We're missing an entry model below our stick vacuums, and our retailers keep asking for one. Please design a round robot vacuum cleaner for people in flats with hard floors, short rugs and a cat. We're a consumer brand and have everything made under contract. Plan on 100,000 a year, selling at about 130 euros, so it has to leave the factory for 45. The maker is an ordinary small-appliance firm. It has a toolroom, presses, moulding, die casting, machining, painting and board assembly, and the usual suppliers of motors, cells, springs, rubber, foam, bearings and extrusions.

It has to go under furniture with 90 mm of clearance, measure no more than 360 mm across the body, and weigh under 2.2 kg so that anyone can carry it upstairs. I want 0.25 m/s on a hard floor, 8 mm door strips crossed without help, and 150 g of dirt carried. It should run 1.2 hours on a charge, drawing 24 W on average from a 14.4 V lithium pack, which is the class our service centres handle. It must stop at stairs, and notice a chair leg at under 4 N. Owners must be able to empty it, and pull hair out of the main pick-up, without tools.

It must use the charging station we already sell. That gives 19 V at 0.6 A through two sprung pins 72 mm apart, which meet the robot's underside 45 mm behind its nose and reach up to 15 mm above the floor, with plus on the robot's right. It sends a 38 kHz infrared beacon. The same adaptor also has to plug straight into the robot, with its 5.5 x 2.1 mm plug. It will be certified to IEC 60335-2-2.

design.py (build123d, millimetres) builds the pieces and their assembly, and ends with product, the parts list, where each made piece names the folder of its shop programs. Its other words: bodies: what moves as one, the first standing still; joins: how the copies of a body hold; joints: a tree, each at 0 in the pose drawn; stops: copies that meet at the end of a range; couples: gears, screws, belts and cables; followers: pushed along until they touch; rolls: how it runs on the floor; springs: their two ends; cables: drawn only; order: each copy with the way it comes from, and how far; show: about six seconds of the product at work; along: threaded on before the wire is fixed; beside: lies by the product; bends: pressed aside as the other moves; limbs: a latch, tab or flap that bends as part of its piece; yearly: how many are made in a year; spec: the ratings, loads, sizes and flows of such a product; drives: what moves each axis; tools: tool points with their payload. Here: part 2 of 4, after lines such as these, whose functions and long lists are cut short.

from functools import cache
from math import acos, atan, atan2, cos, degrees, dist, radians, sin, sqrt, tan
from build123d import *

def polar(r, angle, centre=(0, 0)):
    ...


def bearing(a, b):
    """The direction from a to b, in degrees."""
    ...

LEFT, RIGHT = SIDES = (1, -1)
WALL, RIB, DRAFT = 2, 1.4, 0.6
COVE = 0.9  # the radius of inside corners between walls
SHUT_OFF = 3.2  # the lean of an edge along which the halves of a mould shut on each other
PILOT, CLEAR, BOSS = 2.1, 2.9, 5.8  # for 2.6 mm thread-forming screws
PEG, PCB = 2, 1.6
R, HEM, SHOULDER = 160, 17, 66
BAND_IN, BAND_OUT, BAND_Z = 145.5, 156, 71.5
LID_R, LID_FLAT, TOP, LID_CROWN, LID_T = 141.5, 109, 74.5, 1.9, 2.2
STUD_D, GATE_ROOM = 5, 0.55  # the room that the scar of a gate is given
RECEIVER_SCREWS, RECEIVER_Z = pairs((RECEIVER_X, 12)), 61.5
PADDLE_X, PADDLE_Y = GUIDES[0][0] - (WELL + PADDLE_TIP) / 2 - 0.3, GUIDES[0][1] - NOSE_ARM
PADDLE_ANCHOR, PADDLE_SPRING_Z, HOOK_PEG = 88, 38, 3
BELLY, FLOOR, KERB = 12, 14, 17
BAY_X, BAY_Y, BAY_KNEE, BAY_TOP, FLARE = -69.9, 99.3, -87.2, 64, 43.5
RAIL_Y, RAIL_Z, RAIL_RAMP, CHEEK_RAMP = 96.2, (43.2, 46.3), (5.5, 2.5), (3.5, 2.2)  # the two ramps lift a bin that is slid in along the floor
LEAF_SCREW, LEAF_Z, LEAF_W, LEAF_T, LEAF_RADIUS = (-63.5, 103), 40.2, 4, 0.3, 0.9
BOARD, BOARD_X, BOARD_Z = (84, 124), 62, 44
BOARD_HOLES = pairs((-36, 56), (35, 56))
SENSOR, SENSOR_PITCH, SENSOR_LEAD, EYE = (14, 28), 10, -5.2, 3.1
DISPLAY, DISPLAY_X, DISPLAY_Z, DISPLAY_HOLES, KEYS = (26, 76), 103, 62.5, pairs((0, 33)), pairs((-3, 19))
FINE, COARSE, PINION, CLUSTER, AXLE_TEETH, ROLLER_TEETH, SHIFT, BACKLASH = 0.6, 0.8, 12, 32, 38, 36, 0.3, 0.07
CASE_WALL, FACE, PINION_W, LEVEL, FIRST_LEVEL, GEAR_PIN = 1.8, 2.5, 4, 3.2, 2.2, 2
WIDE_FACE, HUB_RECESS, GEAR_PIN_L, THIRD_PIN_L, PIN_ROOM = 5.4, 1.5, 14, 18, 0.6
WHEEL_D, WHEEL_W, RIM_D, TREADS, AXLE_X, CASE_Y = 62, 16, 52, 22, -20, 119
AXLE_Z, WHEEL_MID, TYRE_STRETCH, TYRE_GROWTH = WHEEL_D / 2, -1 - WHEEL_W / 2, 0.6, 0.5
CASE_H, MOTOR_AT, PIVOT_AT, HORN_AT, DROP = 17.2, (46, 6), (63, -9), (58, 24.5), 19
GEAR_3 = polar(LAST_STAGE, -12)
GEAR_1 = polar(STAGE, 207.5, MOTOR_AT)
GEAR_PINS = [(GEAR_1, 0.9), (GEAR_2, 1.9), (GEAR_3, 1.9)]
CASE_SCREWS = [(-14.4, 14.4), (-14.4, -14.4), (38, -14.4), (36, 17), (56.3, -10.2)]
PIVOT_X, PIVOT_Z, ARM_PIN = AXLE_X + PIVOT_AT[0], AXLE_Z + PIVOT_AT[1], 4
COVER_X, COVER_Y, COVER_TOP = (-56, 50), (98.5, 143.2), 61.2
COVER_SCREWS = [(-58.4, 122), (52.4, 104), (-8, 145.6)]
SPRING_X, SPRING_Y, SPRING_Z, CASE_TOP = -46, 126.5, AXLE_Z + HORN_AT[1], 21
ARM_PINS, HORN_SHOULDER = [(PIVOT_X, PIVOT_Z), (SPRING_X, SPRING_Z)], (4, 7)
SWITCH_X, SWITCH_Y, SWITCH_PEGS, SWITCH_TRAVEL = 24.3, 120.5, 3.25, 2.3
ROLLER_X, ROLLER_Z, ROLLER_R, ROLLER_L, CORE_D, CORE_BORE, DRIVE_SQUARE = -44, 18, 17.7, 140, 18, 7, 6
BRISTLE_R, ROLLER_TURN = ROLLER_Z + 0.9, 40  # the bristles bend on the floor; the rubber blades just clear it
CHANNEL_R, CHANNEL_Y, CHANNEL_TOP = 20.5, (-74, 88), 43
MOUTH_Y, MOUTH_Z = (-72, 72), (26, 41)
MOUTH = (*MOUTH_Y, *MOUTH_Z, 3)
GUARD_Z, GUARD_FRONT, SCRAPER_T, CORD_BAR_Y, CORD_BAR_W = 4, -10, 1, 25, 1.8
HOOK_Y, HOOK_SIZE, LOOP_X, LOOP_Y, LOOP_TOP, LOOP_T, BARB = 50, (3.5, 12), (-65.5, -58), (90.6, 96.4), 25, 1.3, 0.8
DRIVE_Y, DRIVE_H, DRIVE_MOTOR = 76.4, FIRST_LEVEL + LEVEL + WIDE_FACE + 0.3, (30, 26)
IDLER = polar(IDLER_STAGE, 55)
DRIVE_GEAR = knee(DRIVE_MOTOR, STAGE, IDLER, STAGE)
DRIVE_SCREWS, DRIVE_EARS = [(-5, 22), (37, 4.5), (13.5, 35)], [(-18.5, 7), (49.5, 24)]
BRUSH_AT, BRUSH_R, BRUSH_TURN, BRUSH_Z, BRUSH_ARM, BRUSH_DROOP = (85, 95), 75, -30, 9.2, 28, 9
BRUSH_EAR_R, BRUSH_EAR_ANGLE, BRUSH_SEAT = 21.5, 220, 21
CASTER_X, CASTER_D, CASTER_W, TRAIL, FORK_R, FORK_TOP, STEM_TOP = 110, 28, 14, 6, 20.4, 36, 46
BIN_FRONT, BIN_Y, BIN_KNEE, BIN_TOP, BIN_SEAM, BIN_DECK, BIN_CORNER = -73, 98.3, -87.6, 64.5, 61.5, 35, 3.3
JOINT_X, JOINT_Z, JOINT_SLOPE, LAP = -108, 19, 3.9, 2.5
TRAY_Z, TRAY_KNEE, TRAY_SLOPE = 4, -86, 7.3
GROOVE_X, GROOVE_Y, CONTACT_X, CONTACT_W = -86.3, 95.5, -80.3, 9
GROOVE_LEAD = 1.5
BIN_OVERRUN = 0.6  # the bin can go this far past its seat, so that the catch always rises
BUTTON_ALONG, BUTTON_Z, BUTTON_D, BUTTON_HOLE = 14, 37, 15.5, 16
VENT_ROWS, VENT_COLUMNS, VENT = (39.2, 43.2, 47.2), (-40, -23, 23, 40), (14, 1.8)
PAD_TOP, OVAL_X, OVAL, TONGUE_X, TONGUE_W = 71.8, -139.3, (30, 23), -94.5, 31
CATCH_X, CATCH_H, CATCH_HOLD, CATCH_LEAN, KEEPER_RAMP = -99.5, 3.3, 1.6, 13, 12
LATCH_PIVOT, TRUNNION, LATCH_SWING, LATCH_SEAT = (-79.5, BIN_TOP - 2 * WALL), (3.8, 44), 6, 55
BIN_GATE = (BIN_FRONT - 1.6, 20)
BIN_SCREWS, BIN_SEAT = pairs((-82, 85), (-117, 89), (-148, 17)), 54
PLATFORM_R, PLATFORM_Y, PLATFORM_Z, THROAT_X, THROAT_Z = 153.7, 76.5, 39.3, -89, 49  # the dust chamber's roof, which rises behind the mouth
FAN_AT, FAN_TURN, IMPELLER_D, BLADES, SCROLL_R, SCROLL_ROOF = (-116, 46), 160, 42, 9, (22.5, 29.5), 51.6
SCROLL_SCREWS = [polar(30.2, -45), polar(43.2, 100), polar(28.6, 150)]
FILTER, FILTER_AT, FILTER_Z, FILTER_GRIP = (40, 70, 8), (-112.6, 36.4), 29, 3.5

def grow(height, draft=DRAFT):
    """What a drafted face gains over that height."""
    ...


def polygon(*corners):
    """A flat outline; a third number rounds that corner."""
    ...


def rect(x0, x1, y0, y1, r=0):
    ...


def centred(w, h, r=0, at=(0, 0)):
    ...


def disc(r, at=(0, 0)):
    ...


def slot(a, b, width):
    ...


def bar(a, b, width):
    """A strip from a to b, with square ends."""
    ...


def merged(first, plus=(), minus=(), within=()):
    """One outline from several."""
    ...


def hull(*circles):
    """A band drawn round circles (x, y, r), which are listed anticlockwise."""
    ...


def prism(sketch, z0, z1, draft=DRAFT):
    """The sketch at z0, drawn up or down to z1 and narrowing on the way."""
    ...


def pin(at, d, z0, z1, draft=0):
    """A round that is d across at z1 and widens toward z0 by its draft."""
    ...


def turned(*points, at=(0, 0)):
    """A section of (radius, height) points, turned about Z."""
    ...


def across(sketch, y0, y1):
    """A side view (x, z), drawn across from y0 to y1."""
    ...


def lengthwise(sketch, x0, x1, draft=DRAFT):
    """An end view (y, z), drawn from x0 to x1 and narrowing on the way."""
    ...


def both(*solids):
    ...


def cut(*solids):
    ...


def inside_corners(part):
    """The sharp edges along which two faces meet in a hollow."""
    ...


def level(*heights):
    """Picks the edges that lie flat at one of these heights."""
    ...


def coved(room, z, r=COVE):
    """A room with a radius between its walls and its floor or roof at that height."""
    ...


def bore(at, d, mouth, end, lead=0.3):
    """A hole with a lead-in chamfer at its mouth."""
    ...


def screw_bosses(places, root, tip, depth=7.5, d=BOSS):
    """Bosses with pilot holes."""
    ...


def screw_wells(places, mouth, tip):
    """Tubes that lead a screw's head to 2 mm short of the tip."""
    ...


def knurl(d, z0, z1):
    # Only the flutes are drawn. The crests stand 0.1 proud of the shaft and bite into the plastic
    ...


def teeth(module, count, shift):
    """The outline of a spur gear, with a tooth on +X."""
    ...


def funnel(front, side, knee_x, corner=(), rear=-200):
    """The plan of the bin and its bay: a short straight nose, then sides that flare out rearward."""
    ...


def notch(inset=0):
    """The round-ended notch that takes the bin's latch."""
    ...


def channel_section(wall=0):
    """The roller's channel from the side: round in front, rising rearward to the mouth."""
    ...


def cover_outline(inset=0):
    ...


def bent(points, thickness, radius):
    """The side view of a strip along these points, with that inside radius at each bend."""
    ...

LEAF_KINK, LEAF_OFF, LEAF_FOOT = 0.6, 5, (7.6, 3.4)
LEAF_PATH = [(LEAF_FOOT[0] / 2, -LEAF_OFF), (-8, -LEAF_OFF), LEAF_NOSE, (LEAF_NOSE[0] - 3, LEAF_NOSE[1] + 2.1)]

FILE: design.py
@cache
def make_spring_contact():
    """A leaf on edge, with a foot for its screw; the origin is under the foot."""
    edge = -LEAF_RADIUS
    with BuildPart() as contact:
        add(prism(bent(LEAF_PATH, LEAF_T, LEAF_KINK), edge - LEAF_W, edge, 0))
        foot = bent([(-LEAF_OFF, edge - 1), (-LEAF_OFF, LEAF_T / 2), (LEAF_FOOT[1], LEAF_T / 2)], LEAF_T, LEAF_RADIUS)
        add(lengthwise(foot, -LEAF_FOOT[0] / 2, LEAF_FOOT[0] / 2, 0))
        cut(pin((0, 0), CLEAR, 0, LEAF_T))
    return contact.part


def circuit_board(size, screws, locating=()):
    with BuildPart() as board:
        extrude(centred(*size, 2), PCB)
        cut(*[pin(at, CLEAR, 0, PCB) for at in screws], *[pin(at, PEG + 0.2, 0, PCB) for at in locating])
    return board.part


@cache
def make_main_board():
    return circuit_board(BOARD, BOARD_HOLES)


@cache
def make_display_board():
    return circuit_board(DISPLAY, DISPLAY_HOLES)


@cache
def make_cliff_board():
    return circuit_board(SENSOR, [(0, -SENSOR_PITCH)], [(0, SENSOR_PITCH)])


@cache
def make_wall_board():
    return circuit_board(SENSOR, [(0, -SENSOR_PITCH)], [(0, SENSOR_PITCH)])


RECEIVER_BOARD, RECEIVER_SOCKET = (10, 32), (-3.3, -5.4)  # the socket hangs under the board, its mouth to the rear


@cache
def make_receiver_board():
    return circuit_board(RECEIVER_BOARD, [(0, y) for _, y in RECEIVER_SCREWS])


# ---------------------------------------------------------------- wheel modules
def case_outline(inset=0):
    circles = [(-14, -14, 4.6), (38, -14, 4.6), (*PIVOT_AT, 4.2), (*MOTOR_AT, 14.6), (35, CASE_TOP - 4.6, 4.6), (16, CASE_TOP - 4.6, 4.6), (-14, 14, 4.6)]
    return hull(*[(x, y, r - inset) for x, y, r in circles])


def motor_screws(motor, gear, pitch):
    return [polar(pitch / 2, bearing(motor, gear) + turn, motor) for turn in (90, -90)]


def pivot_web(more=0):
    """It ties the last screw's boss to the wall and the pivot."""
    (x, y), r = CASE_SCREWS[-1], 3.1 + more
    return merged(rect(x - r, PIVOT_AT[0] + r, y - 10, y + r, r), within=[case_outline(0.6)])


def gear_case_shell(outline, height, screws, webs=()):
    add(prism(outline(0), 0, height))
    cut(coved(prism(outline(CASE_WALL - 0.15), height, CASE_WALL), CASE_WALL))
    for web in webs:
        add(prism(web, 1, height))
    screw_bosses(screws, 1, height, 7.3 if height > 12 else height - CASE_WALL, 5.4)
    if height > 12:
        cut(*[pin(at, 2.6, 0, height - 9, 1) for at in screws])


def gear_seats(gears):
    """Bosses that reach up into the gears' hubs, with blind holes for their pins."""
    gears = [(at, level + HUB_RECESS - 0.12, end) for at, level, end in gears]
    add([pin(at, 4.8, 1, top, DRAFT) for at, top, _ in gears])
    cut(*[bore(at, GEAR_PIN + 0.02, top, end, 0.2) for at, top, end in gears])


def lid_lip(outline, z, screws):
    """A lip that centres the lid in its case."""
    lip = prism(outline(CASE_WALL), z - 0.9, z, 0) - prism(outline(CASE_WALL + 1), z - 0.9, z, 0)
    return lip.cut(*[pin(at, 7, z - 1, z) for at in screws])


PIVOT_BOSS, PIVOT_BORE = ARM_PIN + 3.4, ARM_PIN + 0.2
GEAR_LEVELS = [FIRST_LEVEL + k * LEVEL for k in range(3)]
SLEEVE = (COVER_Y[0] + CASE_WALL + 0.4 - CASE_Y, COVER_Y[1] - CASE_WALL - 0.4 - CASE_Y)
FINGER_T, FINGER_W, FINGER_TOP, HORN_H = 3, 4, 36.5, SPRING_Y - CASE_Y - HORN_SHOULDER[1] / 2


@cache
def make_right_gear_case():
    """It is the wheel's swinging arm too. Z points outboard."""
    px = PIVOT_AT[0]
    with BuildPart() as case:
        gear_case_shell(case_outline, CASE_H, CASE_SCREWS, [pivot_web()])
        # The finger's rear face slopes by the arm's drop, so that it lands flat on its stop
        root = (px - grow(FINGER_TOP - 27.6, DROP), 27.6, 2)
        horn = polygon((48, 14), (56, -2), (px + FINGER_W, PIVOT_AT[1]), (px + FINGER_W, FINGER_TOP, 1), (px, FINGER_TOP, 0.5), root, (53.5, 27.6, 2))
        add(prism(merged(horn, minus=[case_outline(1)]), 0, FINGER_T, 0))
        add(pin(HORN_AT, 5.4, 0, HORN_H - 10.2, DRAFT))
        screw_bosses([HORN_AT], 1, HORN_H, 8.8, 5.4)
        add([pin(PIVOT_AT, PIVOT_BOSS, 0, SLEEVE[0], DRAFT), pin(PIVOT_AT, PIVOT_BOSS, 1, CASE_H, DRAFT), turned((0, 1), (9, 1), (9, CASE_WALL), (7.3, CASE_WALL, COVE), (7.2, 5), (0, 5))])
        gear_seats([(at, level, end) for (at, end), level in zip(GEAR_PINS, GEAR_LEVELS)])
        # The arm bears on its pin at the inboard end and in the lid; the bush is pressed into a short land
        cut(bore(PIVOT_AT, PIVOT_BORE, SLEEVE[0], SLEEVE[0] + 3), pin(PIVOT_AT, PIVOT_BORE + 0.1, CASE_H, SLEEVE[0] + 3, DRAFT))
        cut(turned((0, 0), (5.46, 0), (5.46, 2.9), (5.7, 5), (0, 5)), pin(MOTOR_AT, 6.6, 0, CASE_WALL))
        cut(*[pin(at, 3.3, 0, CASE_WALL) for at in motor_screws(MOTOR_AT, GEAR_1, 17)])  # face of a 370 motor
    return case.part


@cache
def make_right_gear_lid():
    top = CASE_H + WALL
    with BuildPart() as lid:
        add(prism(case_outline(0.2), CASE_H, top, 0))
        add(lid_lip(case_outline, CASE_H, CASE_SCREWS) - pin((0, 0), 33, 0, CASE_H) - pin(PIVOT_AT, PIVOT_BOSS + 2, 0, CASE_H) - prism(pivot_web(0.5), 0, CASE_H, 0))
        tips = [level + FACE + LEVEL + 0.35 for level in GEAR_LEVELS[:2]]
        add([pin(at, 5, CASE_H + 1, tip, DRAFT) for (at, _), tip in zip(GEAR_PINS, tips)] + [pin(PIVOT_AT, PIVOT_BOSS, top, SLEEVE[1]), pin((0, 0), 11.6, top, top + 1.8)])
        ends = [end + length + PIN_ROOM for (_, end), length in zip(GEAR_PINS, (GEAR_PIN_L, GEAR_PIN_L, THIRD_PIN_L))]
        add(pin(GEAR_3, 5, top, ends[2] + 1.1))
        cut(*[bore(at, GEAR_PIN + 0.05, tip, end) for (at, _), tip, end in zip(GEAR_PINS, [*tips, CASE_H], ends)])
        cut(bore((0, 0), 8, CASE_H, top + 0.6), bore(PIVOT_AT, PIVOT_BORE, SLEEVE[1], CASE_H), *[pin(at, CLEAR, CASE_H, top) for at in CASE_SCREWS])
    return lid.part


def mirrored(part):
    with BuildPart() as other:
        add(part)
        mirror(about=Plane.XZ, mode=Mode.REPLACE)
    return other.part


@cache
def make_left_gear_case():
    return mirrored(make_right_gear_case())


@cache
def make_left_gear_lid():
    return mirrored(make_right_gear_lid())


def pinion(shaft):
    with BuildPart() as gear:
        extrude(teeth(FINE, PINION, SHIFT), PINION_W)
        cut(bore((0, 0), shaft - 0.06, 0, PINION_W))
    return gear.part


@cache
def make_wheel_pinion():
    return pinion(2)


@cache
def make_roller_pinion():
    return pinion(2.3)


def cluster_gear(module, height):
    with BuildPart() as gear:
        extrude(teeth(FINE, CLUSTER, -SHIFT), FACE if module else height)
        if module:
            add(prism(teeth(module, PINION, SHIFT), FACE, height, 0))
            cut(turned((5.9, 0), (7.2, 0), (7.1, 0.9), (6, 0.9)))
        else:
            cut(turned((3.1, height), (6.8, height), (6.7, FACE), (3.2, FACE)))
        cut(pin((0, 0), 5.3, 0, HUB_RECESS), bore((0, 0), GEAR_PIN + 0.15, HUB_RECESS, height))
    return gear.part


@cache
def make_cluster_gear():
    return cluster_gear(FINE, FACE + LEVEL + 0.2)


@cache
def make_third_gear():
    return cluster_gear(COARSE, CASE_H - 0.15 - GEAR_LEVELS[2])


@cache
def make_drive_gear():
    return cluster_gear(FINE, LEVEL + WIDE_FACE)


@cache
def make_idler_gear():
    return cluster_gear(0, WIDE_FACE)


AXLE_D, AXLE_SQUARE, AXLE_FACE = 7.8, 5.5, (12, 16.6)


@cache
def make_axle_gear():
    end = WHEEL_MID + 1
    with BuildPart() as gear:
        add(prism(teeth(COARSE, AXLE_TEETH, -SHIFT), *AXLE_FACE, 0))
        cut(turned((5.6, AXLE_FACE[1]), (11.8, AXLE_FACE[1]), (11.7, AXLE_FACE[0] + 2.2), (5.7, AXLE_FACE[0] + 2.2)))
        add(turned((0, -2), (AXLE_D / 2 - 0.3, -2), (AXLE_D / 2, -1.7), (AXLE_D / 2, 5.2), (5.2, 5.2), (5.3, AXLE_FACE[0]), (5.3, CASE_H - 0.2), (AXLE_D / 2, CASE_H - 0.2),
                   (AXLE_D / 2, CASE_H + 2), (AXLE_D / 2 - 0.3, CASE_H + 2.3), (0, CASE_H + 2.3)))
        add(prism(centred(AXLE_SQUARE, AXLE_SQUARE, 1), -2, end, 0))
        cut(pin((0, 0), 4.2, CASE_H + 2.3, 2, DRAFT), bore((0, 0), PILOT, end, end + 8))
    return gear.part


@cache
def make_axle_bush():
    with BuildPart() as bush:
        add(turned((4, 0), (5.2, 0), (5.5, 0.3), (5.5, 5), (4, 5)))
    return bush.part


def rim_keys(play=0):
    return [Rot(Z=60 * k) * prism(rect(RIM_D / 2 - 1, RIM_D / 2 + 1 + play, -1.2 - play, 1.2 + play), 0, s * WHEEL_W / 2, 0 if play else DRAFT) for k in range(6) for s in SIDES]


@cache
def make_wheel():
    r, half = RIM_D / 2, WHEEL_W / 2
    with BuildPart() as wheel:
        add(turned((0, -1), (r - 2, -1, COVE), (r - 1.8, -half), (r - 0.1, -half), (r, 0), (r - 0.1, half), (r - 1.8, half), (r - 2, 1, COVE), (5.1, 1, COVE), (5, half - 1.2), (0, half - 1.2)))
        add(rim_keys() + [prism(bar(polar(4.6, a), polar(r - 1, a), RIB), 0, h) for a in range(30, 360, 60) for h in (half - 2, 2 - half)])
        cut(prism(centred(AXLE_SQUARE + 0.1, AXLE_SQUARE + 0.1, 0.8), half - 1.2, 1), pin((0, 0), CLEAR, -1, 1), pin((0, 0), 9, -half, -1, DRAFT))
    return wheel.part


@cache
def make_tyre():
    """As moulded. It is stretched onto the rim by 2.3%, and so grows to the wheel's diameter."""
    r, half, seat = WHEEL_D / 2 - TYRE_GROWTH, WHEEL_W / 2, RIM_D / 2 - TYRE_STRETCH
    with BuildPart() as tyre:
        add(turned((seat, -half), (r - 0.8, -half), (r, 0.8 - half), (r, half - 0.8), (r - 0.8, half), (seat, half)))
        cut(*[Rot(Z=360 / TREADS * (k + s / 4)) * prism(rect(r - 1.6, r + 1, -1.6, 1.6), s * 1.2, s * half, 0) for k in range(TREADS) for s in SIDES])
        cut(*rim_keys(0.05))
    return tyre.part


def fender(wall=0):
    plan = rect(AXLE_X - 18, AXLE_X + 18, COVER_Y[0] + 2.6 - wall, CASE_Y + 0.6 + wall)
    arch = across(disc(WHEEL_D / 2 + 2 + wall, (AXLE_X, AXLE_Z)), 90, 130) & prism(plan, COVER_TOP - 7, TOP)
    return arch.fillet(COVE + wall, arch.edges().filter_by(lambda edge: (edge @ 0.5).Z > COVER_TOP))


def cover_room(wall=0):
    roof = COVER_TOP - CASE_WALL + wall
    return coved(prism(cover_outline(CASE_WALL - wall), KERB, roof), roof, COVE + wall)


def finger_slot():
    return prism(rect(FINGER_STOP, PIVOT_X + FINGER_W + 0.6, CASE_Y - 0.8, CASE_Y + FINGER_T + 0.8), COVER_TOP - CASE_WALL - COVE, COVER_TOP, 0)


def motor_gap(reach=2):
    x, z = AXLE_X + MOTOR_AT[0], AXLE_Z + MOTOR_AT[1]
    return across(polygon((x - 17.6, KERB - 1), (x + 13.4, KERB - 1), (x + 13, z + 13.2, 8), (x - 17.2, z + 13.2, 12)), COVER_Y[0] - reach, COVER_Y[0] + 3)


def arm_pin_holes(y0, y1):
    return [across(disc(ARM_PIN / 2 + 0.05, at), y0, y1) for at in ARM_PINS]


FINGER_STOP = PIVOT_X - (FINGER_TOP - PIVOT_AT[1]) * sin(radians(DROP))


@cache
def make_left_wheel_cover():
    roof = COVER_TOP - CASE_WALL
    with BuildPart() as cover:
        add([cover_room(CASE_WALL), fender(CASE_WALL)])
        add([pin(at, BOSS, KERB, KERB + 9.5, DRAFT) for at in COVER_SCREWS])
        cut(cover_room(), fender(), motor_gap(), *[bore(at, PILOT, KERB, KERB + 7.8) for at in COVER_SCREWS])
        # The rib is the arm's upper stop, the end of the slot its lower one
        add(prism(merged(rect(-3, 12, 133, 135), plus=[rect(3.8, 5.2, 134, COVER_Y[1] - 1.2)]), roof + 0.5, AXLE_Z + CASE_TOP - grow(133 - CASE_Y)))
        cut(finger_slot())
        add([pin((SWITCH_X - 1.5, SWITCH_Y + s * SWITCH_PEGS), PEG + 0.04, COVER_TOP - 0.5, COVER_TOP + 3) for s in SIDES])
        cut(*arm_pin_holes(90, 150))
    return cover.part


@cache
def make_right_wheel_cover():
    return mirrored(make_left_wheel_cover())


def motor_can(d, length, shaft, boss, pitch, thread):
    """A brushed motor, from its face back along -Z."""
    with BuildPart() as can:
        add(turned((0, 1.6), (boss / 2, 1.6), (boss / 2, 0), (d / 2 - 0.8, 0), (d / 2, -0.8), (d / 2, -length), (3.2, -length), (3.2, -length - 1.2), (0, -length - 1.2)))
        add([prism(centred(0.4, 2, at=(s * (d / 2 - 3.5), 0)), -length - 3.4, -length, 0) for s in SIDES])
        cut(pin((0, 0), shaft + 0.06, -length - 2, 2), *[pin((s * pitch / 2, 0), thread, -4, 0) for s in SIDES])
    return can.part


def motor_shaft(d, back, front, magnet=0):
    with BuildPart() as rotor:
        add(turned((0, back), (d / 2, back), (d / 2, front - 0.3), (d / 2 - 0.3, front), (0, front)))
        cut(*knurl(d, front - 5.5, front))
        if magnet:
            add(pin((0, 0), magnet, back, back + 2))
    return rotor.part


@cache
def make_wheel_motor():
    return motor_can(24.4, 30.8, 2, 6.4, 17, 3)


@cache
def make_wheel_motor_rotor():
    return motor_shaft(2, -37, 8, 13)


@cache
def make_encoder():
    with BuildPart() as encoder:
        extrude(disc(12), 1.2)
        add([prism(centred(3, 4, at=(0, -8.6)), -3, 0, 0), prism(centred(10, 3.6, at=(0, 8.8)), -3, 0, 0)])
        cut(pin((0, 0), 6.6, 0, 1.2), *[prism(centred(0.45, 2.05, at=(s * 8.7, 0)), 0, 1.2, 0) for s in SIDES])
    return encoder.part


@cache
def make_drop_switch():
    with BuildPart() as switch:
        extrude(centred(6.5, 12.8), 5.8)
        add([prism(rect(-6.5, -3, y - 0.3, y + 0.3), 2.4, 3.4, 0) for y in (-5.08, 0, 5.08)])
        cut(*[pin((-1.5, s * SWITCH_PEGS), PEG, 0, 5.8) for s in SIDES], prism(rect(-1.4, 4, -1.55, 1.55), 2.2, 3.6, 0))
    return switch.part


@cache
def make_drop_plunger():
    with BuildPart() as plunger:
        add(prism(rect(1, 3.3 + SWITCH_TRAVEL, -1.45, 1.45), 2.3, 3.5, 0))  # the arm presses it in by 1.7
    return plunger.part


def coil(outer, wire, length, hooks=False):
    with BuildPart() as spring:
        with BuildSketch():
            Circle(outer / 2)
            Circle(outer / 2 - wire, mode=Mode.SUBTRACT)
        extrude(amount=length)
        if hooks:
            eye = outer / 2 - wire - 0.1
            cut(*[across(disc(eye, (0, z)), -outer, outer) for z in (eye + wire / 2, length - eye - wire / 2)])
    return spring.part


# A tension spring ends half a wire behind each pin that it is hooked round
ARM_SPRING_X, PADDLE_SPRING_X = SPRING_X - ARM_PIN / 2 - 0.45, PADDLE_ANCHOR - HOOK_PEG / 2 - 0.3

# Outside diameter, wire and fitted length
ARM_SPRING = (6, 0.8, AXLE_X + HORN_AT[0] + HORN_SHOULDER[0] / 2 + 0.45 - ARM_SPRING_X)
PADDLE_SPRING = (4.5, 0.5, round(PADDLE_X + HOOK_PEG / 2 + 0.3 - PADDLE_SPRING_X, 2))
LATCH_SPRING = (8.4, 0.5, PAD_TOP - 1.7 - LATCH_SEAT)
KEY_SPRING = (8, 0.4, TOP - LID_T - DISPLAY_Z)


@cache
def make_arm_spring():
    return coil(*ARM_SPRING, hooks=True)


@cache
def make_paddle_spring():
    return coil(*PADDLE_SPRING, hooks=True)


@cache
def make_latch_spring():
    return coil(*LATCH_SPRING)


@cache
def make_key_spring():
    return coil(*KEY_SPRING)


# ---------------------------------------------------------------- roller, its drive and its guard
def drive_outline(inset=0):
    circles = [(0, 0, 13.7), (*DRIVE_SCREWS[1], 4.2), (*DRIVE_MOTOR, 15), (*DRIVE_SCREWS[2], 4.2), (*DRIVE_SCREWS[0], 4.2)]
    return hull(*[(x, y, r - inset) for x, y, r in circles])


def ear_hole(ear):
    return Pos(ear[0], 0, DRIVE_H / 2) * across(disc(CLEAR / 2), ear[1] - 1, 70)


@cache
def make_drive_case():
    with BuildPart() as case:
        gear_case_shell(drive_outline, DRIVE_H, DRIVE_SCREWS)
        ears = [rect(x - 4, x + 10, z - 0.05, z + 2.05) if x < 0 else rect(x - 8, x + 4, z - 0.05, z + 2.05) for x, z in DRIVE_EARS]
        add([prism(merged(ear, minus=[drive_outline(1)]), 0, DRIVE_H) for ear in ears] + [pin((0, 0), 14, 1, GEAR_LEVELS[1] - 0.2, 2)])
        gear_seats([(DRIVE_GEAR, FIRST_LEVEL, 0.9), (IDLER, GEAR_LEVELS[1], 0.9)])
        cut(turned((0, 0), (5.6, 0), (5.6, 2.9), (5.8, GEAR_LEVELS[1]), (0, GEAR_LEVELS[1])), pin(DRIVE_MOTOR, 10.2, 0, CASE_WALL), *[ear_hole(ear) for ear in DRIVE_EARS])
        cut(*[pin(at, 2.8, 0, CASE_WALL) for at in motor_screws(DRIVE_MOTOR, DRIVE_GEAR, 16)])  # face of a 385 motor
    return case.part


@cache
def make_drive_lid():
    top, pocket = DRIVE_H + WALL, 0.9 + GEAR_PIN_L + PIN_ROOM
    with BuildPart() as lid:
        add([prism(drive_outline(0.1), DRIVE_H, top, 0), *[pin(at, 5, top, pocket + 1.1, 1) for at in (DRIVE_GEAR, IDLER)]])
        cut(*[bore(at, GEAR_PIN + 0.05, DRIVE_H, pocket) for at in (DRIVE_GEAR, IDLER)], bore((0, 0), 11.2, DRIVE_H, top), *[pin(at, CLEAR, DRIVE_H, top) for at in DRIVE_SCREWS])
    return lid.part


@cache
def make_roller_gear():
    low, top = GEAR_LEVELS[1], DRIVE_H + WALL
    with BuildPart() as gear:
        add([prism(teeth(FINE, ROLLER_TEETH, SHIFT), low, low + WIDE_FACE, 0)])
        cut(turned((0, low + WIDE_FACE), (8.4, low + WIDE_FACE), (8.3, low + FACE), (0, low + FACE)))
        add(turned((0, 0), (5.2, 0), (5.5, 0.3), (5.5, top - 0.3), (5.2, top), (0, top)))
        cut(prism(centred(DRIVE_SQUARE + 0.4, DRIVE_SQUARE + 0.4, 0.6), 0, top))  # open right through, so that hair can't pack in it
    return gear.part


@cache
def make_roller_motor():
    return motor_can(27.7, 38, 2.3, 10, 16, 2.5)


@cache
def make_roller_motor_rotor():
    return motor_shaft(2.3, -39.5, 8)


def t_foot(play=0):
    r = CORE_D / 2
    half = [(r - 3.6 - play, 1.8 + play), (r - 2 + play, 1.8 + play), (r - 2 + play, 0.9 + play), (r + 0.2, 0.9 + play)]
    return [*half, *[(x, -y) for x, y in half[::-1]]]


@cache
def make_roller_core():
    with BuildPart() as core:
        with BuildSketch():
            Circle(CORE_D / 2)
            RectangleRounded(CORE_BORE, CORE_BORE, 1, mode=Mode.SUBTRACT)
            with PolarLocations(0, 4):
                add(polygon(*t_foot(0.1)), mode=Mode.SUBTRACT)
        extrude(amount=ROLLER_L)
    return core.part


def blade_section(reach, tip):
    foot = t_foot()
    return [*foot[:4], (reach, tip / 2), (reach, -tip / 2), *foot[4:]]


STRIP_L, BAR_GAP = ROLLER_L - 0.4, (ROLLER_Z - GUARD_Z - WALL - 1, CORD_BAR_W + 1.8)  # blades and bristles pass the guard's bars


@cache
def make_roller_blade():
    """It lies flat, its length along Y."""
    with BuildPart() as blade:
        add(across(polygon(*blade_section(ROLLER_R, 1)), -STRIP_L / 2, STRIP_L / 2))
        cut(*both(prism(rect(BAR_GAP[0], ROLLER_R + 2, CORD_BAR_Y - BAR_GAP[1] / 2, CORD_BAR_Y + BAR_GAP[1] / 2, 1), -2, 2, 0)))
    return blade.part


@cache
def make_bristle_strip():
    with BuildPart() as strip:
        extrude(polygon(*blade_section(BRISTLE_R, 2.6)), STRIP_L, dir=(0, 0, 1))
        cut(*[across(polygon((CORE_D / 2 + 1, z - 1.2), (BRISTLE_R + 1, z - 0.2), (BRISTLE_R + 1, z + 0.2), (CORE_D / 2 + 1, z + 1.2)), -2, 2) for z in range(5, ROLLER_L - 2, 5)])
        cut(*[across(centred(2 * (BRISTLE_R - BAR_GAP[0]), BAR_GAP[1], at=(BRISTLE_R, STRIP_L / 2 + s * CORD_BAR_Y)), -2, 2) for s in SIDES])
    return strip.part


CAP_R, CAP_FLANGE = 12, 2.5


def roller_cap():
    """A square plug for the core, and a flange that keeps hair off the bearings."""
    add([prism(centred(CORE_BORE + 0.1, CORE_BORE + 0.1, 1), 0, -9), turned((0, 0), (CAP_R, 0), (CAP_R, CAP_FLANGE - 0.8), (CAP_R - 0.8, CAP_FLANGE), (0, CAP_FLANGE))])


@cache
def make_drive_cap():
    neck = DRIVE_Y - ROLLER_L / 2 - 0.4
    with BuildPart() as cap:
        roller_cap()
        add([pin((0, 0), 8.2, CAP_FLANGE, neck, DRAFT), prism(centred(DRIVE_SQUARE, DRIVE_SQUARE, 1), neck, neck + 5.8), prism(centred(DRIVE_SQUARE - 0.2, DRIVE_SQUARE - 0.2, 1), neck + 5.8, neck + 6.6, 30)])
        cut(pin((0, 0), 3, -9, neck + 4.5, DRAFT))
    return cap.part


@cache
def make_idle_cap():
    with BuildPart() as cap:
        roller_cap()
        add(turned((0, CAP_FLANGE), (2.5, CAP_FLANGE), (2.5, 9.5), (2, 10), (0, 10)))
        cut(pin((0, 0), 3.6, -9, 1, DRAFT), pin((0, 0), 2, 1, 8.4))
    return cap.part


PLATE_Y = ROLLER_L / 2 + 5


@cache
def make_bearing_plate():
    """It closes the roller's channel; Z points toward the roller."""
    with BuildPart() as plate:
        section = merged(channel_section(-0.4), within=[rect(BAY_X + WALL + 0.8, 0, BELLY + 0.05, 60)])
        add(prism(Pos(-ROLLER_X, -ROLLER_Z) * section, -WALL, 0, 0))
        add([pin((0, 0), 8.6, 0, 2.2), pin((0, 0), 8.6, -WALL, -5)])
        cut(bore((0, 0), 5.25, 2.2, -5))
    return plate.part


GUARD_REAR, GUARD_RUN = BAY_X, 8.9

def guard_tub(wall=0):
    front = ROLLER_X + 26
    section = polygon((GUARD_REAR + 1.5 * wall, BELLY), (GUARD_REAR + GUARD_RUN + 1.5 * wall, GUARD_Z), (front - GUARD_RUN - 1.5 * wall, GUARD_Z), (front - 1.5 * wall, BELLY))
    return across(section, -90, 90) & prism(rect(-90, 0, CHANNEL_Y[0] - 1.8 + wall, PLATE_Y + 0.2 - wall), BELLY, GUARD_Z)


def loop_flanks():
    (rear, front), taper = LOOP_X, grow(LOOP_TOP - BELLY, SHUT_OFF)
    return across(polygon((rear + 0.1, BELLY - 5), (front - 0.1, BELLY - 5), (front, BELLY), (front - taper, LOOP_TOP), (rear + taper, LOOP_TOP), (rear, BELLY)), LOOP_Y[0], LOOP_Y[1] + BARB)


def spring_loop():
    """A hairpin that stands up through the floor. Its free leg has a barb that rests on the floor, and ends below in a tab for a finger."""
    (inner, outer), t, top, seat = LOOP_Y, LOOP_T, LOOP_TOP, FLOOR + 0.05
    free_leg = [(outer - t, BELLY - 5), (outer - 0.1, BELLY - 5), (outer, BELLY), (outer, seat), (outer + BARB, seat), (outer + BARB, seat + 0.5), (outer - 0.1, seat + 3)]
    section = polygon((inner, BELLY), (inner + t, BELLY), (inner + t + 0.6, top - t, 0.9), (outer - t - 0.7, top - t, 0.9), *free_leg, (outer - 0.6, top, 2.1), (inner + 0.6, top, 2.1))
    heel = across(polygon((LOOP_X[0] - 1.8, BELLY), (LOOP_X[0] + 1, BELLY), (LOOP_X[0] + 1, FLOOR + 3), (LOOP_X[0] - 1.7, FLOOR)), inner + 0.2, inner + t)
    return [lengthwise(section, *LOOP_X, 0) & loop_flanks(), heel]


@cache
def make_guard():
    """It hooks into the floor in front and snaps in behind, so that the roller comes out without a tool."""
    flange, rear, end, (reach, wide) = BELLY - WALL, GUARD_REAR + 2.2, LOOP_Y[0] + LOOP_T, HOOK_SIZE
    x, seat = GUARD_FRONT - 0.1, FLOOR + 0.05
    with BuildPart() as guard:
        add(guard_tub())
        plates = [polygon((-22, CHANNEL_Y[0] - 1), (x, CHANNEL_Y[0] - 1, 3), (x, 78, 3), (-24, end, 3), (rear, end), (rear, PLATE_Y - 1), (-22, PLATE_Y - 1)),
                  rect(rear, LOOP_X[1] + 0.4, -end, CHANNEL_Y[0] - 0.5)]
        add([prism(plate, flange, BELLY, 0) for plate in plates])
        fillet(inside_corners(guard.part).filter_by(level(flange)).filter_by(lambda edge: edge.length > 20), COVE)
        cut(guard_tub(1.8), prism(rect(ROLLER_X - 14.6, ROLLER_X + 14.6, CHANNEL_Y[0] + 0.2, PLATE_Y - 1.8), GUARD_Z, GUARD_Z + 2, 0))
        # Two bars keep cords out of the roller
        add(both(prism(centred(32.4, CORD_BAR_W, at=(ROLLER_X, CORD_BAR_Y)), GUARD_Z, GUARD_Z + WALL, 0)))
        # The sill closes the chassis under the mouth, flush with the bay; two lugs keep the bearing plate in place
        add(prism(rect(GUARD_REAR - 0.25, GUARD_REAR + WALL, MOUTH_Y[0] + 0.3, MOUTH_Y[1] - 0.3), BELLY, MOUTH_Z[0]))
        add([prism(centred(6, 1.8, at=(ROLLER_X + s * 12, PLATE_Y + WALL + 1.1)), BELLY, BELLY + 3, 3) for s in SIDES])
        hook = polygon((x - WALL, BELLY), (x, BELLY), (x, seat), (x + reach, seat), (x + reach, seat + 1.2), (x + 0.1 - WALL, seat + WALL, 1))
        add(both(across(hook, HOOK_Y - wide / 2, HOOK_Y + wide / 2) & prism(centred(20, wide, at=(x, HOOK_Y)), BELLY, KERB), *spring_loop()))
    return guard.part


SCRAPER = (13, 142)
SCRAPER_SLOPE = degrees(atan((BELLY - GUARD_Z) / GUARD_RUN))


@cache
def make_scraper():
    with BuildPart() as scraper:
        extrude(centred(*SCRAPER, 1), SCRAPER_T)
    return scraper.part


# ---------------------------------------------------------------- side brushes and caster
BRUSH_SQUARE, HUB_Z, TUFT_D = 5, (3.8, 11.3), 3


@cache
def make_brush_motor():
    with BuildPart() as motor:
        add([pin((0, 0), 36, -3, 7), pin((0, 0), 12, -7.5, -3), turned((0, 7), (12.2, 7), (12.2, 24.5), (11.4, 25.3), (3, 25.3), (3, 26.5), (0, 26.5), at=(5, 0))])
        add([prism(slot(polar(15, 120 * k), polar(BRUSH_EAR_R, 120 * k), 6), 0, WALL, 0) for k in range(3)])
        add([prism(centred(2, 0.4, at=(5, s * 8)), 25.3, 28, 0) for s in SIDES])
        cut(pin((0, 0), 7.1, -8, 3), *[pin(polar(BRUSH_EAR_R, 120 * k), CLEAR, 0, WALL) for k in range(3)])
    return motor.part


@cache
def make_brush_shaft():
    with BuildPart() as shaft:
        add([pin((0, 0), 7, HUB_Z[1] - BRUSH_SEAT, 2.9), prism(centred(BRUSH_SQUARE, BRUSH_SQUARE, 0.5), HUB_Z[1] - BRUSH_SEAT - 3.5, HUB_Z[1] - BRUSH_SEAT, 0)])
        cut(pin((0, 0), PILOT, HUB_Z[1] - BRUSH_SEAT - 3.5, -6))
    return shaft.part


def radial(solid, angle):
    """Lays a solid's Z along that direction, sloping down as the arms do."""
    return Rot(Z=angle) * Rot(Y=90 + BRUSH_DROOP) * solid


def tuft_roots(beyond=0):
    return [radial(pin((0, 0), TUFT_D, BRUSH_ARM - 10, BRUSH_ARM + beyond), 120 * k) for k in range(3)]


@cache
def make_brush_hub():
    low, high = (z - BRUSH_Z for z in HUB_Z)
    with BuildPart() as hub:
        add(turned((0, low), (7, low), (10, -grow(10, BRUSH_DROOP)), (9.9, high), (0, high)))
        add([radial(pin((0, 0), 5.4, 7, BRUSH_ARM), 120 * k) for k in range(3)])
        cut(turned((5.6, high), (8, high), (7.9, high - 1.2), (5.7, high - 1.2)), *tuft_roots())
        cut(prism(centred(BRUSH_SQUARE + 0.1, BRUSH_SQUARE + 0.1, 0.5), high, high - 3.5), pin((0, 0), CLEAR, low, high), pin((0, 0), 7.4, low, low + 2.2))
    return hub.part


@cache
def make_tuft():
    """Nylon bristles, bunched in the hub's sloping arm. Straight, their tips would lie 3.4 under the floor, which bends them level."""
    length, strands, spread, half = BRUSH_R - BRUSH_ARM, 7, 11.5, 0.7
    level = half + 0.05 - BRUSH_Z
    line = [(BRUSH_ARM, -grow(BRUSH_ARM, BRUSH_DROOP)), (grow(level, 90 - BRUSH_DROOP), level), (BRUSH_R + 1, level)]
    tips = []
    for k in range(strands):
        y = spread * (2 * k / (strands - 1) - 1)
        tips += [(length - abs(y) / 10, y - 1.45), (length - abs(y) / 10, y + 1.45), (length * 0.68, (y + spread / (strands - 1)) * 0.62)]
    with BuildPart() as tuft:
        add(tuft_roots(2)[0])
        fan = Pos(BRUSH_ARM, 0) * prism(polygon((1, 1.2), (1, -1.2), (15, -3), *tips[:-1], (15, 3)), -BRUSH_Z, 0, 0)
        add(fan & across(polygon(*[(x, z - half) for x, z in line], *[(x, z + half) for x, z in line[::-1]]), -20, 20))
    return tuft.part


FORK_LOW, FORK_RIM, FORK_ROOF, FORK_RAMP, CASTER_PIN = 5.5, BELLY + 0.6, 30, 30, (3, 20)
PIN_LIP, PRONG_T, PRONG_Z, PRONG_ROOM, PRONG_BITE = 0.25, 1.7, (10.5, 19), 1.15, 0.04


def roller_slot():
    """The room for the caster's roller, open below and behind."""
    return prism(rect(-30, CASTER_D / 2 - TRAIL + 0.8, -CASTER_W / 2 - 0.45, CASTER_W / 2 + 0.45), FORK_LOW - 1, FORK_ROOF)


def fork_form():
    """The fork's outside, solid."""
    foot, knee_z = FORK_R - grow(FORK_RIM - FORK_LOW, 90 - FORK_RAMP), 21.5
    return turned((0, FORK_LOW), (foot, FORK_LOW), (FORK_R, FORK_RIM), (FORK_R - grow(knee_z - FORK_RIM, SHUT_OFF), knee_z), (13.5, FORK_ROOF + WALL), (0, FORK_ROOF + WALL))


@cache
def make_caster_fork():
    """A dish whose sloping underside lifts the nose over a sill, with a housing for the roller."""
    foot, cheek, axle, (d, length) = FORK_R - grow(FORK_RIM - FORK_LOW, 90 - FORK_RAMP), CASTER_W / 2 + 2.5, CASTER_D / 2, CASTER_PIN
    form = fork_form()
    hollow = turned((0, FORK_LOW + WALL), (foot - 0.5, FORK_LOW + WALL), (FORK_R - 1.9, FORK_RIM + 1.2), (FORK_R - 1.8, 16), (30, 16), (30, 40), (0, 40))
    # The pin's seats open downward, with a lip behind it and a springy prong in front. It snaps in, and a pull on the roller takes it out for cleaning
    lip = [(d / 2 + 0.2, 0), (d / 2, axle - 3), (d / 2 - PIN_LIP, axle - 1.9), (d / 2 - PIN_LIP, axle - 0.9), (d / 2, axle - 0.5), (d / 2, axle + d / 2, d / 2)]
    seat = polygon(*[(-x - TRAIL, *rest) for x, *rest in lip], (d / 2 - TRAIL, axle + d / 2), (d / 2 - TRAIL, 0))
    (tip, root), face = PRONG_Z, d / 2 - TRAIL - PRONG_BITE - grow(PRONG_Z[1] - axle)
    room, side = (face - PRONG_ROOM, face + PRONG_T + PRONG_ROOM), cheek + PRONG_ROOM
    prong = prism(rect(face, face + PRONG_T, 0, cheek), root, tip) - across(polygon((face, tip), (face + 0.8, tip), (face, tip + 1.4)), 0, side)
    with BuildPart() as fork:
        add(form - hollow)
        add([prism(rect(-25, axle - TRAIL + 2.8, -cheek, cheek), FORK_LOW, FORK_ROOF + WALL) & form, pin((0, 0), 8, FORK_ROOF + 1, FORK_TOP, 1)])
        add(prism(centred(d + 3.8, length + 4, 1, (-TRAIL, 0)), FORK_LOW, axle + d / 2 + 1.8) & form)
        add(prism(rect(room[0] - RIB, room[1] + RIB, -length / 2 - 2, length / 2 + 2, 1), FORK_LOW, root + 1.8) & form)
        cut(across(seat, -20, 20) & prism(centred(10, length + 0.6, at=(-TRAIL, 0)), 0, 20), prism(rect(*room, -side, side), FORK_LOW, root))
        add(both(prong))
        cut(roller_slot(), bore((0, 0), 3.92, FORK_ROOF, FORK_TOP))
    return fork.part


@cache
def make_caster_roller():
    r, half = CASTER_D / 2, CASTER_W / 2
    with BuildPart() as roller:
        add(turned((0, -half), (r - 1.4, -half), (r - 0.3, -3), (r, 0), (r - 0.3, 3), (r - 1.4, half), (0, half)))
        cut(*[turned((3.5, s * half), (r - 3, s * half), (r - 3.2, s), (3.6, s)) for s in SIDES], bore((0, 0), CASTER_PIN[0] + 0.25, half, -half))
    return roller.part


# Headed pins for DIN 6799 clips: diameter, head's diameter and height, and length to the groove
CASTER_STEM = (4, 7, 1.5, STEM_TOP + 0.3 - FORK_ROOF)
WHEEL_ARM_PIN = (ARM_PIN, 6.5, 1.2, COVER_Y[1] - COVER_Y[0] + 0.3)
CLIP_D, CLIP_W, PIN_TIP = 3.2, 0.65, 2.6


def headed_pin(d, head_d, head_h, grip):
    r, head, end = d / 2, head_d / 2, grip + PIN_TIP
    groove = [(r, grip), (CLIP_D / 2, grip), (CLIP_D / 2, grip + CLIP_W), (r, grip + CLIP_W)]
    with BuildPart() as part:
        add(turned((0, -head_h), (head - 0.3, -head_h), (head, 0.3 - head_h), (head, 0), (r, 0), *groove, (r, end - 0.4), (r - 0.4, end), (0, end)))
    return part.part


@cache
def make_caster_stem():
    return headed_pin(*CASTER_STEM)


@cache
def make_arm_pin():
    return headed_pin(*WHEEL_ARM_PIN)


# ---------------------------------------------------------------- bin
JOINT = Plane((JOINT_X, 0, JOINT_Z), x_dir=(1, 0, grow(1, JOINT_SLOPE)), z_dir=(-grow(1, JOINT_SLOPE), 0, 1))
BUTTON_AT = polar(BUTTON_ALONG, 180 - FLARE, (BIN_KNEE, BIN_Y))


def end_face(side):
    """On the bin's slanted end: X along it, Y up, Z out of it."""
    x, y = polar(1, 90 - FLARE)
    return Plane((BUTTON_AT[0], side * BUTTON_AT[1], 0), x_dir=(-side * y, x, 0), z_dir=(x, side * y, 0)).location


def bin_outline(inset=0, grooves=False, chamber=False, corner=BIN_CORNER):
    plan = funnel(BIN_FRONT - inset, BIN_Y - inset, BIN_KNEE - inset * tan(radians(FLARE / 2)), [corner - inset] if corner else ())
    steps = [rect(GROOVE_X - inset, 0, s * (GROOVE_Y + 0.2 - inset), s * 120) for s in SIDES if grooves]
    return merged(plan, minus=steps, within=[disc(R + 0.2 - inset)] + [rect(-170, 0, inset - BIN_Y, BIN_Y - inset)] * chamber)


def lapped(inset, below, above):
    """A band along the joint between body and tray."""
    return prism(bin_outline(inset), 5, 30, 0).split(JOINT.offset(-below), Keep.TOP).split(JOINT.offset(above), Keep.BOTTOM)


def hood(wall=0):
    """The platform for filter and fan, and the throat in which the flap swings."""
    throat, platform = (rect(rear, BIN_FRONT - 2.35 + wall / 2, -PLATFORM_Y - wall, PLATFORM_Y + wall) for rear in (THROAT_X - wall, -170))
    plans = ((throat, THROAT_Z), (merged(platform, within=[disc(PLATFORM_R + wall)]), PLATFORM_Z))
    return [prism(plan, BIN_DECK, roof + wall) if wall else coved(prism(plan, BIN_DECK - COVE, roof), roof) for plan, roof in plans]


def vents():
    return [lengthwise(slot((y - VENT[0] / 2 + 1, z), (y + VENT[0] / 2 - 1, z), VENT[1] + 0.3), -170, -150 + abs(y) / 12) - pin((0, 0), 2 * R - 6.5, 0, TOP) for y in VENT_COLUMNS for z in VENT_ROWS]


def vent_slide():
    half = VENT_COLUMNS[-1] + VENT[0]
    return (lengthwise(rect(-half, half, VENT_ROWS[0] - 1.6, VENT_ROWS[-1] + 3), -190, -140, 0) - pin((0, 0), 2 * R - 2.4, 0, TOP)).fuse(*vents())


def bin_mouth(reach=1):
    """As wide as the roller, with a post behind each of the guard's bars."""
    edges = (MOUTH_Y[0], -CORD_BAR_Y - 1.5, 1.5 - CORD_BAR_Y, CORD_BAR_Y - 1.5, CORD_BAR_Y + 1.5, MOUTH_Y[1])
    return [lengthwise(rect(*edges[k:k + 2], *MOUTH[2:]), BIN_FRONT + reach, BIN_FRONT - 2.6, 0) for k in (0, 2, 4)]


def groove_lead():
    """A chamfer on the groove's front corner, which lifts the spring contact's tip onto the bin"""
    x, y = BIN_FRONT - COVER_INSET + 1, GROOVE_Y + 0.2 - COVER_INSET + 1
    return prism(polygon((x, y), (x - GROOVE_LEAD - 2, y), (x, y - GROOVE_LEAD - 2)), BIN_SEAM, FAN_TOP)


def button_hole(side):
    return end_face(side) * pin((0, BUTTON_Z), BUTTON_HOLE, -2.7, 1)


LEVER_W, LEVER_T, LEVER_IN, LEVER_Z, LEVER_ROOT, HOOK_W, HOOK_OUT, BUTTON_ROOM, BUTTON_TRAVEL = 14, 1.6, 4.2, (22.9, 61), 54, 7, 1.7, 8.7, 1.2
FAN_TOP, PLATFORM_TOP, STEM_BLADE, SPIGOT_TOP, FILTER_BITE = BIN_DECK + WALL, PLATFORM_Z + 1.8, (6.6, 1.6), LATCH_SEAT + 2.5, 0.25
FAN, COVER_INSET = Pos(*FAN_AT) * Rot(Z=FAN_TURN), grow(BIN_SEAM - 12)
LIP_TOP = BIN_SEAM + 1.5
LIP_X = BAY_X - grow(LIP_TOP - BELLY) - BIN_OVERRUN


def button_room():
    """The window in the deck through which the left end button goes in."""
    corner = lambda along, depth: polar(depth, 270 - FLARE, polar(along, 180 - FLARE, BUTTON_AT))
    half = BUTTON_HOLE / 2 + 0.5
    return merged(polygon(corner(-half, 1), corner(half, 1), (*corner(half, BUTTON_ROOM), 2.5), (*corner(-half, BUTTON_ROOM), 2.5)), within=[bin_outline(2.1)])


def filter_collar(more=0):
    """Its inside squeezes the filter's felt edge all round."""
    return centred(*(side + 2 * (more - FILTER_BITE) for side in FILTER[:2]), 0.5 + more, FILTER_AT)


@cache
def make_bin_body(drilled=True):
    with BuildPart() as body:
        add([prism(bin_outline(), 12, FAN_TOP), prism(bin_outline(grow(FAN_TOP - 12), grooves=True), FAN_TOP, BIN_SEAM)])
        cut(prism(bin_outline(2.25, grooves=True), BIN_SEAM, FAN_TOP))
        add(hood(1.8))
        indoors = lambda edge: abs((edge @ 0.5).Y) < GROOVE_Y - 1 or (edge @ 0.5).X < GROOVE_X - 2
        fillet(inside_corners(body.part).filter_by(indoors).filter_by(lambda edge: edge.length > 3), COVE)
        cut(*both(prism(merged(button_room(), within=[bin_outline(2.5)]), FAN_TOP, FAN_TOP + 2, 0)))
        cut(coved(prism(bin_outline(2.1, chamber=True, corner=4.5), 12, BIN_DECK), BIN_DECK, COVE - 0.1), *hood())
        # The corners are cells of their own, for the end buttons
        cell = merged(bin_outline(2.1), within=[rect(-170, 0, BIN_Y - 0.6, 170)])
        cut(*both(coved(prism(cell, 12, BIN_DECK), BIN_DECK)))
        cut(*both(prism(button_room(), 12, FAN_TOP)))
        split(bisect_by=JOINT, keep=Keep.TOP)
        cut(lapped(1.15, 1, LAP + 0.2))
        cut(*bin_mouth(), *vents(), *[button_hole(side) for side in SIDES if drilled])
        cut(*both(groove_lead()))
        cut(*both(prism(centred(CONTACT_W + 0.3, 6, at=(CONTACT_X, GROOVE_Y - 1)), BIN_SEAM - 0.6, BIN_SEAM, 0)))
        # Filter collar, fan inlet and bosses
        collar = prism(filter_collar(3), PLATFORM_Z, PLATFORM_Z + 0.5, 0) + prism(filter_collar(1.8), PLATFORM_Z + 0.5, FILTER_Z + FILTER_GRIP)
        add(collar.fillet(COVE, inside_corners(collar)))
        plenum = prism(centred(FILTER[0] - 3.5, FILTER[1] - 3.5, 1.5, FILTER_AT), FILTER_Z, PLATFORM_Z)
        cut(prism(filter_collar(), FILTER_Z + FILTER_GRIP, FILTER_Z + FILTER[2]), coved(plenum, PLATFORM_Z))
        cut(bore(FAN_AT, 22, PLATFORM_Z, PLATFORM_TOP, 1))
        screw_bosses([tuple((FAN * Pos(*at)).position)[:2] for at in SCROLL_SCREWS], PLATFORM_TOP - 1, SCROLL_ROOF, 9.5)
        # Cradles for the latch's trunnions, a post for its spring, and screw wells
        (x, z), half = LATCH_PIVOT, TRUNNION[1] / 2
        add(both(prism(rect(x - 3.9, BIN_FRONT - 1.5, half - 3.8, half - 1.4), THROAT_Z + 1, BIN_SEAM)))
        cut(across(slot((x, z), (x, z + 5), TRUNNION[0] + 0.2), -half, half))
        add(turned((0, PLATFORM_TOP - 1), (5.05, PLATFORM_TOP - 1), (4.9, LATCH_SEAT), (3.25, LATCH_SEAT), (3.2, SPIGOT_TOP), (0, SPIGOT_TOP), at=(OVAL_X, 0)))
        cut(turned((0, PLATFORM_Z), (3.25, PLATFORM_Z), (3.1, LATCH_SEAT - 1.8), (1.6, LATCH_SEAT - 1.8), (1.55, SPIGOT_TOP - 1.7), (0, SPIGOT_TOP - 1.7), at=(OVAL_X, 0)))
        screw_wells(BIN_SCREWS[:4], BIN_DECK, BIN_SEAT)
        screw_wells(BIN_SCREWS[4:], PLATFORM_Z, BIN_SEAT)
    return body.part


def tongue(inset=0):
    half, front = TONGUE_W / 2 - inset, TONGUE_X - inset
    return polygon((-130, -half), (front - 6, -half, 2), (front, 6 - half, 2), (front, half - 6, 2), (front - 6, half, 2), (-130, half))


def latch_pad(inset=0):
    crown = turned((0, BIN_SEAM), (R - 0.35 - inset, BIN_SEAM), (R - 0.5 - inset, BIN_TOP + 1 - inset / 2), (BAND_OUT - 0.3 - inset / 2, PAD_TOP - inset), (0, PAD_TOP - inset))
    pad = (prism(notch(0.7 + inset), BIN_TOP - WALL - 0.01 + (0 if inset else 1), PAD_TOP, 2) & crown).solid()
    return pad if inset else pad.fillet(0.8, pad.faces().sort_by(Axis.Z)[-1].edges())


def oval(more=0):
    """Four arcs that meet at tangents."""
    a, b = (size / 2 for size in OVAL)
    end_r, side_r = ((a * a + b * b + s * (a - b) * sqrt(a * a + b * b)) / (2 * half) for s, half in ((-1, a), (1, b)))
    x, y = polar(end_r + more, bearing((0, b - side_r), (a - end_r, 0)), (a - end_r, 0))
    points = [(x, -y), (a + more, 0), (x, y), (0, b + more), (-x, y), (-a - more, 0), (-x, -y), (0, -b - more), (x, -y)]
    return Pos(OVAL_X, 0) * Face(Wire([Edge.make_three_point_arc(*points[k:k + 3]) for k in range(0, 8, 2)]))


def lever_socket(side):
    """It holds the lever's root, and a rib behind it is the button's stop."""
    middle, stop = LEVER_IN + LEVER_T / 2, LEVER_IN + LEVER_T + BUTTON_TRAVEL - 0.25
    socket = prism(centred(LEVER_W + 3.2, LEVER_T + 3, at=(0, middle)), BIN_TOP - 1, LEVER_ROOT) - prism(centred(LEVER_W + 0.3, LEVER_T + 0.25, at=(0, middle)), LEVER_ROOT, LEVER_Z[1] + 1.4)
    return [end_face(side) * Rot(X=-90) * solid for solid in (socket, prism(rect(-0.9, 0.9, stop, stop + 6), BIN_TOP - 1, FAN_TOP + 1))]


def cheek():
    """It rides on the rail, and its front corner is cut to climb the rail's ramp."""
    front, low, (run, rise) = BIN_FRONT - COVER_INSET - 0.6, RAIL_Z[1] + 0.1, CHEEK_RAMP
    return prism(rect(GROOVE_X + 0.6, front, GROOVE_Y + 0.25, BIN_Y - COVER_INSET), BIN_SEAM, low) - across(polygon((front - run, low), (front, low), (front, low + rise)), GROOVE_Y, BIN_Y)


@cache
def make_bin_cover():
    under, inset = BIN_TOP - WALL, COVER_INSET
    with BuildPart() as cover:
        add(prism(bin_outline(inset, corner=inset + 0.8), BIN_SEAM, BIN_TOP, 0))
        chamfer(cover.faces().sort_by(Axis.Z)[-1].edges(), 0.6)
        cut(prism(bin_outline(2.25, grooves=True), BIN_SEAM, under, 0))
        add(latch_pad())
        # Cheeks that ride on the rails, and a lip that stops against the bay
        add(both(cheek()))
        add(prism(rect(BIN_FRONT - 1.5, LIP_X, inset - BIN_Y, 42), BIN_SEAM, LIP_TOP, 0))
        cut(latch_pad(1.8), prism(merged(tongue(), minus=[notch(0.7)]), under, BIN_TOP, 0))
        cut(prism(oval(0.4), PAD_TOP - WALL, TOP, 0))
        cut(pin(BIN_GATE, 3.4, BIN_SEAM, BIN_SEAM + GATE_ROOM))  # it clears the scar of the body's gate
        # Bosses, and sockets for the end buttons' levers
        screw_bosses(BIN_SCREWS[:4], under + 0.5, BIN_SEAT, 8.5)
        screw_bosses(BIN_SCREWS[4:], PAD_TOP - 1.3, BIN_SEAT, 15.8)
        add([solid for side in SIDES for solid in lever_socket(side)])
    return cover.part


@cache
def make_latch():
    """A lever under the cover, hinged in front of its catch. The catch's face leans nearly along its way down, so that it holds but doesn't jam."""
    plate, top, (x, z), dish = BIN_TOP - WALL, PAD_TOP + 0.5, LATCH_PIVOT, (180, 0.5)
    lean, half, roof = grow(CATCH_H, CATCH_LEAN), TRUNNION[1] / 2 - 4, LATCH_SEAT + LATCH_SPRING[2]
    with BuildPart() as latch:
        add(prism(polygon((-152, -9, 2), (-140, -15, 4), (TONGUE_X, -half), (x - 1, -half), (x - 1, half), (TONGUE_X, half), (-140, 15, 4), (-152, 9, 2)), z, plate, 2))
        add([prism(merged(tongue(0.35), minus=[notch(0.3)]), plate, BIN_TOP, 2), prism(oval(0.1), z, top, 1)])
        chamfer(latch.faces().sort_by(Axis.Z)[-1].edges(), 0.5)
        cut(Plane((OVAL_X, 0, top + dish[0] - dish[1]), z_dir=(0, 0, 1)).location * Solid.make_sphere(dish[0], angle2=-80))
        add(across(polygon((CATCH_X, BIN_TOP), (TONGUE_X - 0.5, BIN_TOP), (CATCH_X + lean + 0.8, BIN_TOP + CATCH_H), (CATCH_X + lean, BIN_TOP + CATCH_H)), -8.5, 8.5))
        cut(coved(prism(oval(-1.6), z, roof, 1), roof), prism(merged(tongue(2.2), minus=[notch(-1.6)]), z, plate, 0))
        # Trunnions, and a cross that centres the spring and is the stop
        cross = merged(centred(*STEM_BLADE, at=(OVAL_X, 0)), plus=[centred(*STEM_BLADE[::-1], at=(OVAL_X, 0))])
        add([across(disc(TRUNNION[0] / 2, LATCH_PIVOT), -TRUNNION[1] / 2, TRUNNION[1] / 2), prism(cross, top - 1.5, SPIGOT_TOP + grow(x - OVAL_X + 2.9, LATCH_SWING))])
    return latch.part


@cache
def make_end_button():
    """A button on a springy lever, whose hook holds the tray by 1.5 and lets go at about 4.5 N. Z points out of the bin."""
    back, low = -LEVER_IN - LEVER_T, LEVER_Z[0]
    with BuildPart() as button:
        lever = merged(rect(-LEVER_W / 2, LEVER_W / 2, BUTTON_Z, LEVER_Z[1] + 1.4), plus=[rect(-HOOK_W / 2, HOOK_W / 2, low - 2, BUTTON_Z)])
        add(prism(lever, back, -LEVER_IN, 0))
        add(turned((0, back), (BUTTON_D / 2 - 0.9, back), (BUTTON_D / 2, -LEVER_IN), (BUTTON_D / 2 - 0.1, -0.5), (BUTTON_D / 2 - 0.5, -0.1), (0, -0.1), at=(0, BUTTON_Z)))
        add(lengthwise(polygon((low - 1.8, -LEVER_IN), (low + 1.8, -LEVER_IN), (low + 1.75, HOOK_OUT - LEVER_IN), (low + 1.1, HOOK_OUT - LEVER_IN)), -HOOK_W / 2, HOOK_W / 2, 0))
        cut(pin((0, BUTTON_Z), BUTTON_D - 4.2, back, -1.8, 1))
    return button.part


def tray_form(wall=0):
    rise = grow(90, TRAY_SLOPE)
    floor = across(polygon((-60, TRAY_Z + wall), (TRAY_KNEE, TRAY_Z + wall), (TRAY_KNEE - 90, TRAY_Z + wall + rise), (TRAY_KNEE - 90, 30), (-60, 30)), -130, 130)
    bevel = turned((0, 0), (R - 15 - 1.4 * wall, 0), (R + 15 - 1.4 * wall, 29), (0, 29))
    form = (prism(bin_outline(wall, corner=0), 24, 2) & floor & bevel).solid()
    under = {edge for face in form.faces() if face.normal_at().Z < -0.5 for edge in face.edges()}
    flanks = [face for face in form.faces().filter_by(GeomType.PLANE) if abs(face.normal_at().Z) < 0.1]
    corners = form.faces().sort_by(Axis.X)[-1].edges().sort_by(SortBy.LENGTH)[:2]
    return form.fillet(BIN_CORNER - wall, [*corners, *[edge for face in flanks for edge in face.edges() if edge in under]])


def tray_window(side, reach=BUTTON_AT[1] + 6):
    """What a slide that draws sideways takes out of the tab."""
    x = BUTTON_AT[0] - 2.3
    window = across(rect(x - 3.3, x + 3.3, LEVER_Z[0] - 1.9, LEVER_Z[0] + 1.9), side * BIN_Y, side * reach)
    return window.split(Plane(end_face(side)).offset(-LEVER_IN - 0.3), Keep.TOP)


@cache
def make_tray():
    with BuildPart() as tray:
        add(tray_form())
        split(bisect_by=JOINT, keep=Keep.BOTTOM)
        add(lapped(1.3, 0.01, LAP))
        cut(tray_form(2.3), prism(bin_outline(2.3), 24, 30, 0))
        # Partitions shut the corner cells off, and tabs take the end buttons' hooks
        inside = tray_form(1.6)
        add([(wall & inside).split(JOINT.offset(LAP), Keep.BOTTOM) for wall in both(prism(rect(-140, BIN_KNEE - 1, BIN_Y - 2.2, BIN_Y - 0.5), 2, 24))])
        for side in SIDES:
            foot = end_face(side) * Rot(X=-90) * prism(rect(-8.5, 8.5, 2.1, LEVER_IN + 0.05), 3, LEVER_Z[0] + 4)
            add(foot & (inside + prism(bin_outline(2.3), 20, 30, 0)))
        cut(*[tray_window(side) for side in SIDES])
    return tray.part
